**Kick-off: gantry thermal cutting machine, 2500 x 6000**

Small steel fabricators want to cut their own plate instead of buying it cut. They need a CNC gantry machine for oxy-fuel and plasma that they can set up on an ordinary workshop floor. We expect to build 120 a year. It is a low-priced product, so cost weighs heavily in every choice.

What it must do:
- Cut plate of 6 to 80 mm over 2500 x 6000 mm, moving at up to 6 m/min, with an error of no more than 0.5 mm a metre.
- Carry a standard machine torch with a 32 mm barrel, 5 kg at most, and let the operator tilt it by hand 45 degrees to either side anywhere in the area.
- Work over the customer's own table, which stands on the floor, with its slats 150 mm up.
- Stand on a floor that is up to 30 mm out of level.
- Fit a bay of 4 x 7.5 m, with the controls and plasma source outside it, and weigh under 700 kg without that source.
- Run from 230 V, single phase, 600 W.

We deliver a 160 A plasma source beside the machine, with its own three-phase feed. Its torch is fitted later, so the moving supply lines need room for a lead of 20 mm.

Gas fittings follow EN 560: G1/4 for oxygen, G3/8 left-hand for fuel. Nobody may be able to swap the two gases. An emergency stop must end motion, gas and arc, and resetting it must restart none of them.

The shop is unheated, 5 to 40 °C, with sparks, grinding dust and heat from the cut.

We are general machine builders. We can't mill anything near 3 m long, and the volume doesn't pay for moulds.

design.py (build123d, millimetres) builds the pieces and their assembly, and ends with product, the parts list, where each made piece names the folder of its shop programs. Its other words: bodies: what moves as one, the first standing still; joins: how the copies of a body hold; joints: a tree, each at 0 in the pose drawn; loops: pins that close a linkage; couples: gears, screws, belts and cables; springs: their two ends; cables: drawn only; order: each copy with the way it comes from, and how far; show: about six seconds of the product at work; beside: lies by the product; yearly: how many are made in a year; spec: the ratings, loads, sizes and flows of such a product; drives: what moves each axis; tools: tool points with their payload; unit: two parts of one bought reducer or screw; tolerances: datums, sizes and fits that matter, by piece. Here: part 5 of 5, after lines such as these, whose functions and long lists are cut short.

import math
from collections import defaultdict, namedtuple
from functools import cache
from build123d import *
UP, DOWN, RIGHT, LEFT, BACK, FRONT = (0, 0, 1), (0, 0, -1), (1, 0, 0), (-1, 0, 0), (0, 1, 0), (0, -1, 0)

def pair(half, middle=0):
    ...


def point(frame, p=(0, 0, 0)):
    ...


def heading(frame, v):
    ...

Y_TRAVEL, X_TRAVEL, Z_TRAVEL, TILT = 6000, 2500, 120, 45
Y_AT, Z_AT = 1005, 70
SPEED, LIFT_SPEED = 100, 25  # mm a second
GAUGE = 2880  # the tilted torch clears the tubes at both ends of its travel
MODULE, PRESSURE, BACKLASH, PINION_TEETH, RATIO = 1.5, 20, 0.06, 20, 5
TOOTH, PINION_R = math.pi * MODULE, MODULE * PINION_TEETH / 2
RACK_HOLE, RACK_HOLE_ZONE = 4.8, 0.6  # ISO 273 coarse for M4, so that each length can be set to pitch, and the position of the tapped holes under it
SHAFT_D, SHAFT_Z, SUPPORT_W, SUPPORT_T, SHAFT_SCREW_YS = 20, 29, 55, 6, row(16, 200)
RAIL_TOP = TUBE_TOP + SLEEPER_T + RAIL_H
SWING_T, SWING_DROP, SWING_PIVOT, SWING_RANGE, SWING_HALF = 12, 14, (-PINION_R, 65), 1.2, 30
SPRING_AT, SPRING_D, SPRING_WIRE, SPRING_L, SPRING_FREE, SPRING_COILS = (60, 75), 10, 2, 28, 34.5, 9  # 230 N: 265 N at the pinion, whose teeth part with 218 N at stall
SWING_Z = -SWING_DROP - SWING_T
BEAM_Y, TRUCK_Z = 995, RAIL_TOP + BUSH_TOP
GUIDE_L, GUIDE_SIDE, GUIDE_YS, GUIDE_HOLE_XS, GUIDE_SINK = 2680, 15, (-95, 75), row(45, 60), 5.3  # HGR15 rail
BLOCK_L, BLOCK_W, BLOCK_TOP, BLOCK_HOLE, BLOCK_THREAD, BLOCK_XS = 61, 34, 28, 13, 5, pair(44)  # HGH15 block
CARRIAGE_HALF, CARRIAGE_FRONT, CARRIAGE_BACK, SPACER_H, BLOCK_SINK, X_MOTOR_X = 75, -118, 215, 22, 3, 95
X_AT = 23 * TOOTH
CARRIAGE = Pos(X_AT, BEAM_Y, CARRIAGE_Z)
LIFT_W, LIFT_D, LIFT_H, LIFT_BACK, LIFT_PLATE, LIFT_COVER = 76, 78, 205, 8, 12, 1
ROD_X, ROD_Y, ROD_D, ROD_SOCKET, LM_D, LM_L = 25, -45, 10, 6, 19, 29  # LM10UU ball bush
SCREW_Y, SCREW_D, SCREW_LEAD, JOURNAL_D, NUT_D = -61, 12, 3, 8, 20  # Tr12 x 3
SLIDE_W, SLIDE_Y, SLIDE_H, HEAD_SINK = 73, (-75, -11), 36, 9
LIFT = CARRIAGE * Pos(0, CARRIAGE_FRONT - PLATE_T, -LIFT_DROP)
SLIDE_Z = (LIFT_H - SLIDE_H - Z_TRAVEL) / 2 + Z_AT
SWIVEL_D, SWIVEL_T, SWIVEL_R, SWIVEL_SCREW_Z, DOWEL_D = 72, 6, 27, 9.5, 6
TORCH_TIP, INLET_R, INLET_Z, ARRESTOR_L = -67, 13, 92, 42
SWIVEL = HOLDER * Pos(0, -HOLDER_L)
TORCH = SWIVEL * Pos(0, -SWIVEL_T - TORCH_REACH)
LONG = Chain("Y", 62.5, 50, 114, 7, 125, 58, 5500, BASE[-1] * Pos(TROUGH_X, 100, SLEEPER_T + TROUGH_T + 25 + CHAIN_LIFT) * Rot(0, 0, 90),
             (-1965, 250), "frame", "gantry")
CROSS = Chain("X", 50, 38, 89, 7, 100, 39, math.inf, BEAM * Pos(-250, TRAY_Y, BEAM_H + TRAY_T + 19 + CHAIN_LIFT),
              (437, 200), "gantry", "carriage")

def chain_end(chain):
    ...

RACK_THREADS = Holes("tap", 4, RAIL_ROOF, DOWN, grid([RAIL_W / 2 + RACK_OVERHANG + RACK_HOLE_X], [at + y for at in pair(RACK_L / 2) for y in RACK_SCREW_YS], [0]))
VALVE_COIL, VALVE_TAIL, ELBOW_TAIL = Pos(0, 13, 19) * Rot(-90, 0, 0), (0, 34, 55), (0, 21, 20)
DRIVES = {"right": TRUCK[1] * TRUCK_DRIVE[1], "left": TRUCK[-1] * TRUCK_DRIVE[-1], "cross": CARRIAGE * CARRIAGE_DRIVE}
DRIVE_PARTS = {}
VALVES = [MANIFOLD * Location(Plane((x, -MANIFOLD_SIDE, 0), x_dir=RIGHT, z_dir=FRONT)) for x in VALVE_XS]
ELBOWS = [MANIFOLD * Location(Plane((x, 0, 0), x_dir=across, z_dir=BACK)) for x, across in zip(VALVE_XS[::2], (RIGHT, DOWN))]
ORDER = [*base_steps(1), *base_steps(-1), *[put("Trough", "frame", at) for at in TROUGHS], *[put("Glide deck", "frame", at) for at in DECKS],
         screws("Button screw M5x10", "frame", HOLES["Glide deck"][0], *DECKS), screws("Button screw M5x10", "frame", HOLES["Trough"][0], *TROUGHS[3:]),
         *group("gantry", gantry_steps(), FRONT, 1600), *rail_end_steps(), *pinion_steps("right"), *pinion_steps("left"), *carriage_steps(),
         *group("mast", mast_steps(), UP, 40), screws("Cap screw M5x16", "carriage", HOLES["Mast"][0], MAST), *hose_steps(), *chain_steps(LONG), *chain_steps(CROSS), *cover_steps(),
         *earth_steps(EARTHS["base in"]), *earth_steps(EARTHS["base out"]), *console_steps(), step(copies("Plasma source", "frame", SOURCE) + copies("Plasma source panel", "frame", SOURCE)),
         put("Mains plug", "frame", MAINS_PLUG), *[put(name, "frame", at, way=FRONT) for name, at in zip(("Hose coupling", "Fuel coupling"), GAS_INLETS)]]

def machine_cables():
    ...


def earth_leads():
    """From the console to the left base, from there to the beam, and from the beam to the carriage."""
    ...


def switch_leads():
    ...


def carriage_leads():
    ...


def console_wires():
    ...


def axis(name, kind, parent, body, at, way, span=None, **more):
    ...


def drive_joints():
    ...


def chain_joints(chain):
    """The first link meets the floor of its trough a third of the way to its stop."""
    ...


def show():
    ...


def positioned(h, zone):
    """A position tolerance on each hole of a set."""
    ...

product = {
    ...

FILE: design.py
    "joints": [axis("Y", "slide", "frame", "gantry", (GAUGE / 2, BEAM_Y, RAIL_TOP + SHAFT_Z), BACK, (-Y_AT, Y_TRAVEL - Y_AT)),
               axis("X", "slide", "gantry", "carriage", point(CARRIAGE, (0, GUIDE_YS[0], -SPACER_H - BLOCK_TOP + GUIDE_SIDE / 2)), RIGHT, pair(X_TRAVEL / 2, -X_AT)),
               axis("Z", "slide", "carriage", "slide", point(LIFT, (0, ROD_Y, SLIDE_Z + SLIDE_H / 2)), UP, (-Z_AT, Z_TRAVEL - Z_AT)),
               axis("torch tilt", "hinge", "slide", "torch", point(SWIVEL, (0, -SWIVEL_T, 0)), BACK, pair(TILT), holds_by=["Torch saddle-1", "Swivel plate-1"]),
               axis("lead screw", "hinge", "carriage", "lead screw", point(LIFT, (0, SCREW_Y, LIFT_H / 2)), UP),
               *drive_joints(), *chain_joints(LONG), *chain_joints(CROSS)],
    "loops": [{"between": [f"{chain.axis} chain {chain.links}", chain.moving], "at": list(point(chain_end(chain))), "axis": list(heading(chain.frame, FRONT))} for chain in (LONG, CROSS)],
    "couples": [*[{"follows": f"{name} pinion", "drive": joint, "ratio": sense * math.degrees(1 / PINION_R), "between": [DRIVE_PARTS[name]["Pinion"], on_rack]}
                  for name, joint, sense, on_rack in (("right", "Y", 1, "Long rack-1"), ("left", "Y", -1, "Long rack-2"), ("cross", "X", -1, "Cross rack-1"))],
                *[{"follows": f"{name} rotor", "drive": f"{name} pinion", "ratio": RATIO, "between": [parts["Reducer sun"], parts["Reducer carrier"]], "unit": True} for name, parts in DRIVE_PARTS.items()],
                {"follows": "lead screw", "drive": "Z", "ratio": -360 / SCREW_LEAD, "between": ["Lead screw-1", "Lead nut-1"], "unit": True}],
    "springs": [{"copy": parts["Mesh spring"], "from": [f"{name} swing", list(point(DRIVES[name], (*SPRING_AT, SWING_Z + SWING_T / 2)))],
                 "to": [parts["carrier"], list(point(DRIVES[name], (SPRING_AT[0], SPRING_AT[1] + SPRING_L, SWING_Z + SWING_T / 2)))]} for name, parts in DRIVE_PARTS.items()],
    # Force at a pinion: holding torque x 5 x 0.95 / 15 mm at stall, half of it at speed. At the nut: 0.35 N m x 2 pi x 0.3 / 3 mm, twice that at the current limit.
    "drives": [*[{"joint": joint, "by": [DRIVE_PARTS[name]["stator"], DRIVE_PARTS[name]["rotor"]], "rated": peak / 2, "peak": peak, "speed": SPEED, "brake": False}
                 for name, joint, peak in (("right", "Y", 600), ("left", "Y", 600), ("cross", "X", 390))],
               {"joint": "Z", "by": ["Lift motor-1", "Lift motor shaft-1"], "rated": 200, "peak": 400, "speed": LIFT_SPEED, "brake": False}],
    "tools": [{"on": "Torch-1", "at": list(point(TORCH, (0, 0, TORCH_TIP))), "payload_kg": 5}],
    # 230 V, 3 A: mains cord, main switch, breaker, terminals; the earth core ends in a ring lug, on its own screw in the backplate.
    # Earth leads of their own bond the door, the left base, and through the chains the beam and the carriage (4 mm2); the right base is tapped for the site's bond.
    # 48 V, 7 A: the motor supply, behind the contactor; it feeds three drivers of 4.2 A, and each of these one stepper by a 9 mm cable of four cores and three encoder pairs.
    # Each driver's lead to the controller carries step, direction and alarm: a motor that lags by 1 mm stops all three, so that one truck can't rack the gantry.
    # 24 V, 6 A: the logic supply; it feeds controller and I/O board, and through the contactor's third and fourth pole the valves and the height control.
    # Key, stop button, reset button and the controller's idle relay lie in series with the contactor's coil; its holding contact bridges the last two.
    # A stop cuts the steppers, the lift motor and the arc's start signal and shuts the gas valves. The stop button's second contact goes to the controller's stop input,
    # and the I/O board reports the valves' rail as READY: either signal ends the program and clears all outputs. Only then does the idle relay close,
    # so the reset brings back power but neither gas nor motion; these need a new start.
    # The 9 mm control cable reaches the carriage's box: lift motor (0.9 A) and its two microswitches from the height control, three valves (0.25 A each) and the lamp from the I/O board.
    # The 6 mm signal cable reaches the left truck's box: five limit switches, read by the I/O board; each Y motor homes to its own, which squares the gantry.
    # A 6 mm lead starts the plasma source and brings back its arc voltage, from the source's 50:1 divider.
    # The lead screw locks itself: there is no brake. The gas torch is lit by hand and its height is set from the panel.
    "cables": [*machine_cables(), *earth_leads(), *switch_leads(), *carriage_leads(), *console_wires()],
    "order": ORDER,
    "tolerances": {"together": [["Right truck plate", "Riser"], ["Riser", "Beam"], ["Right truck plate", "Beam"]],
                   "Rail profile": positioned(RACK_THREADS, RACK_HOLE_ZONE)},
    "show": show(),
    "beside": ["Console body-1", "Plasma source-1"],
    "spec": {"grams": 645000, "volts": 230, "watts": 600, "loads": [{"on": "Torch saddle-1", "newtons": 50, "way": list(DOWN)}],
             "flows": [{"of": gas, "bar": bar, "in": list(point(ELBOWS[elbow], Vector(ELBOW_TAIL) - (0, 2, 0))), "out": list(point(VALVES[valve], Vector(VALVE_TAIL) - (0, 2, 0))), "bore": 4}
                       for gas, bar, elbow, valve in (("oxygen", 5, 0, 1), ("propane", 1, 1, 2))]},
}
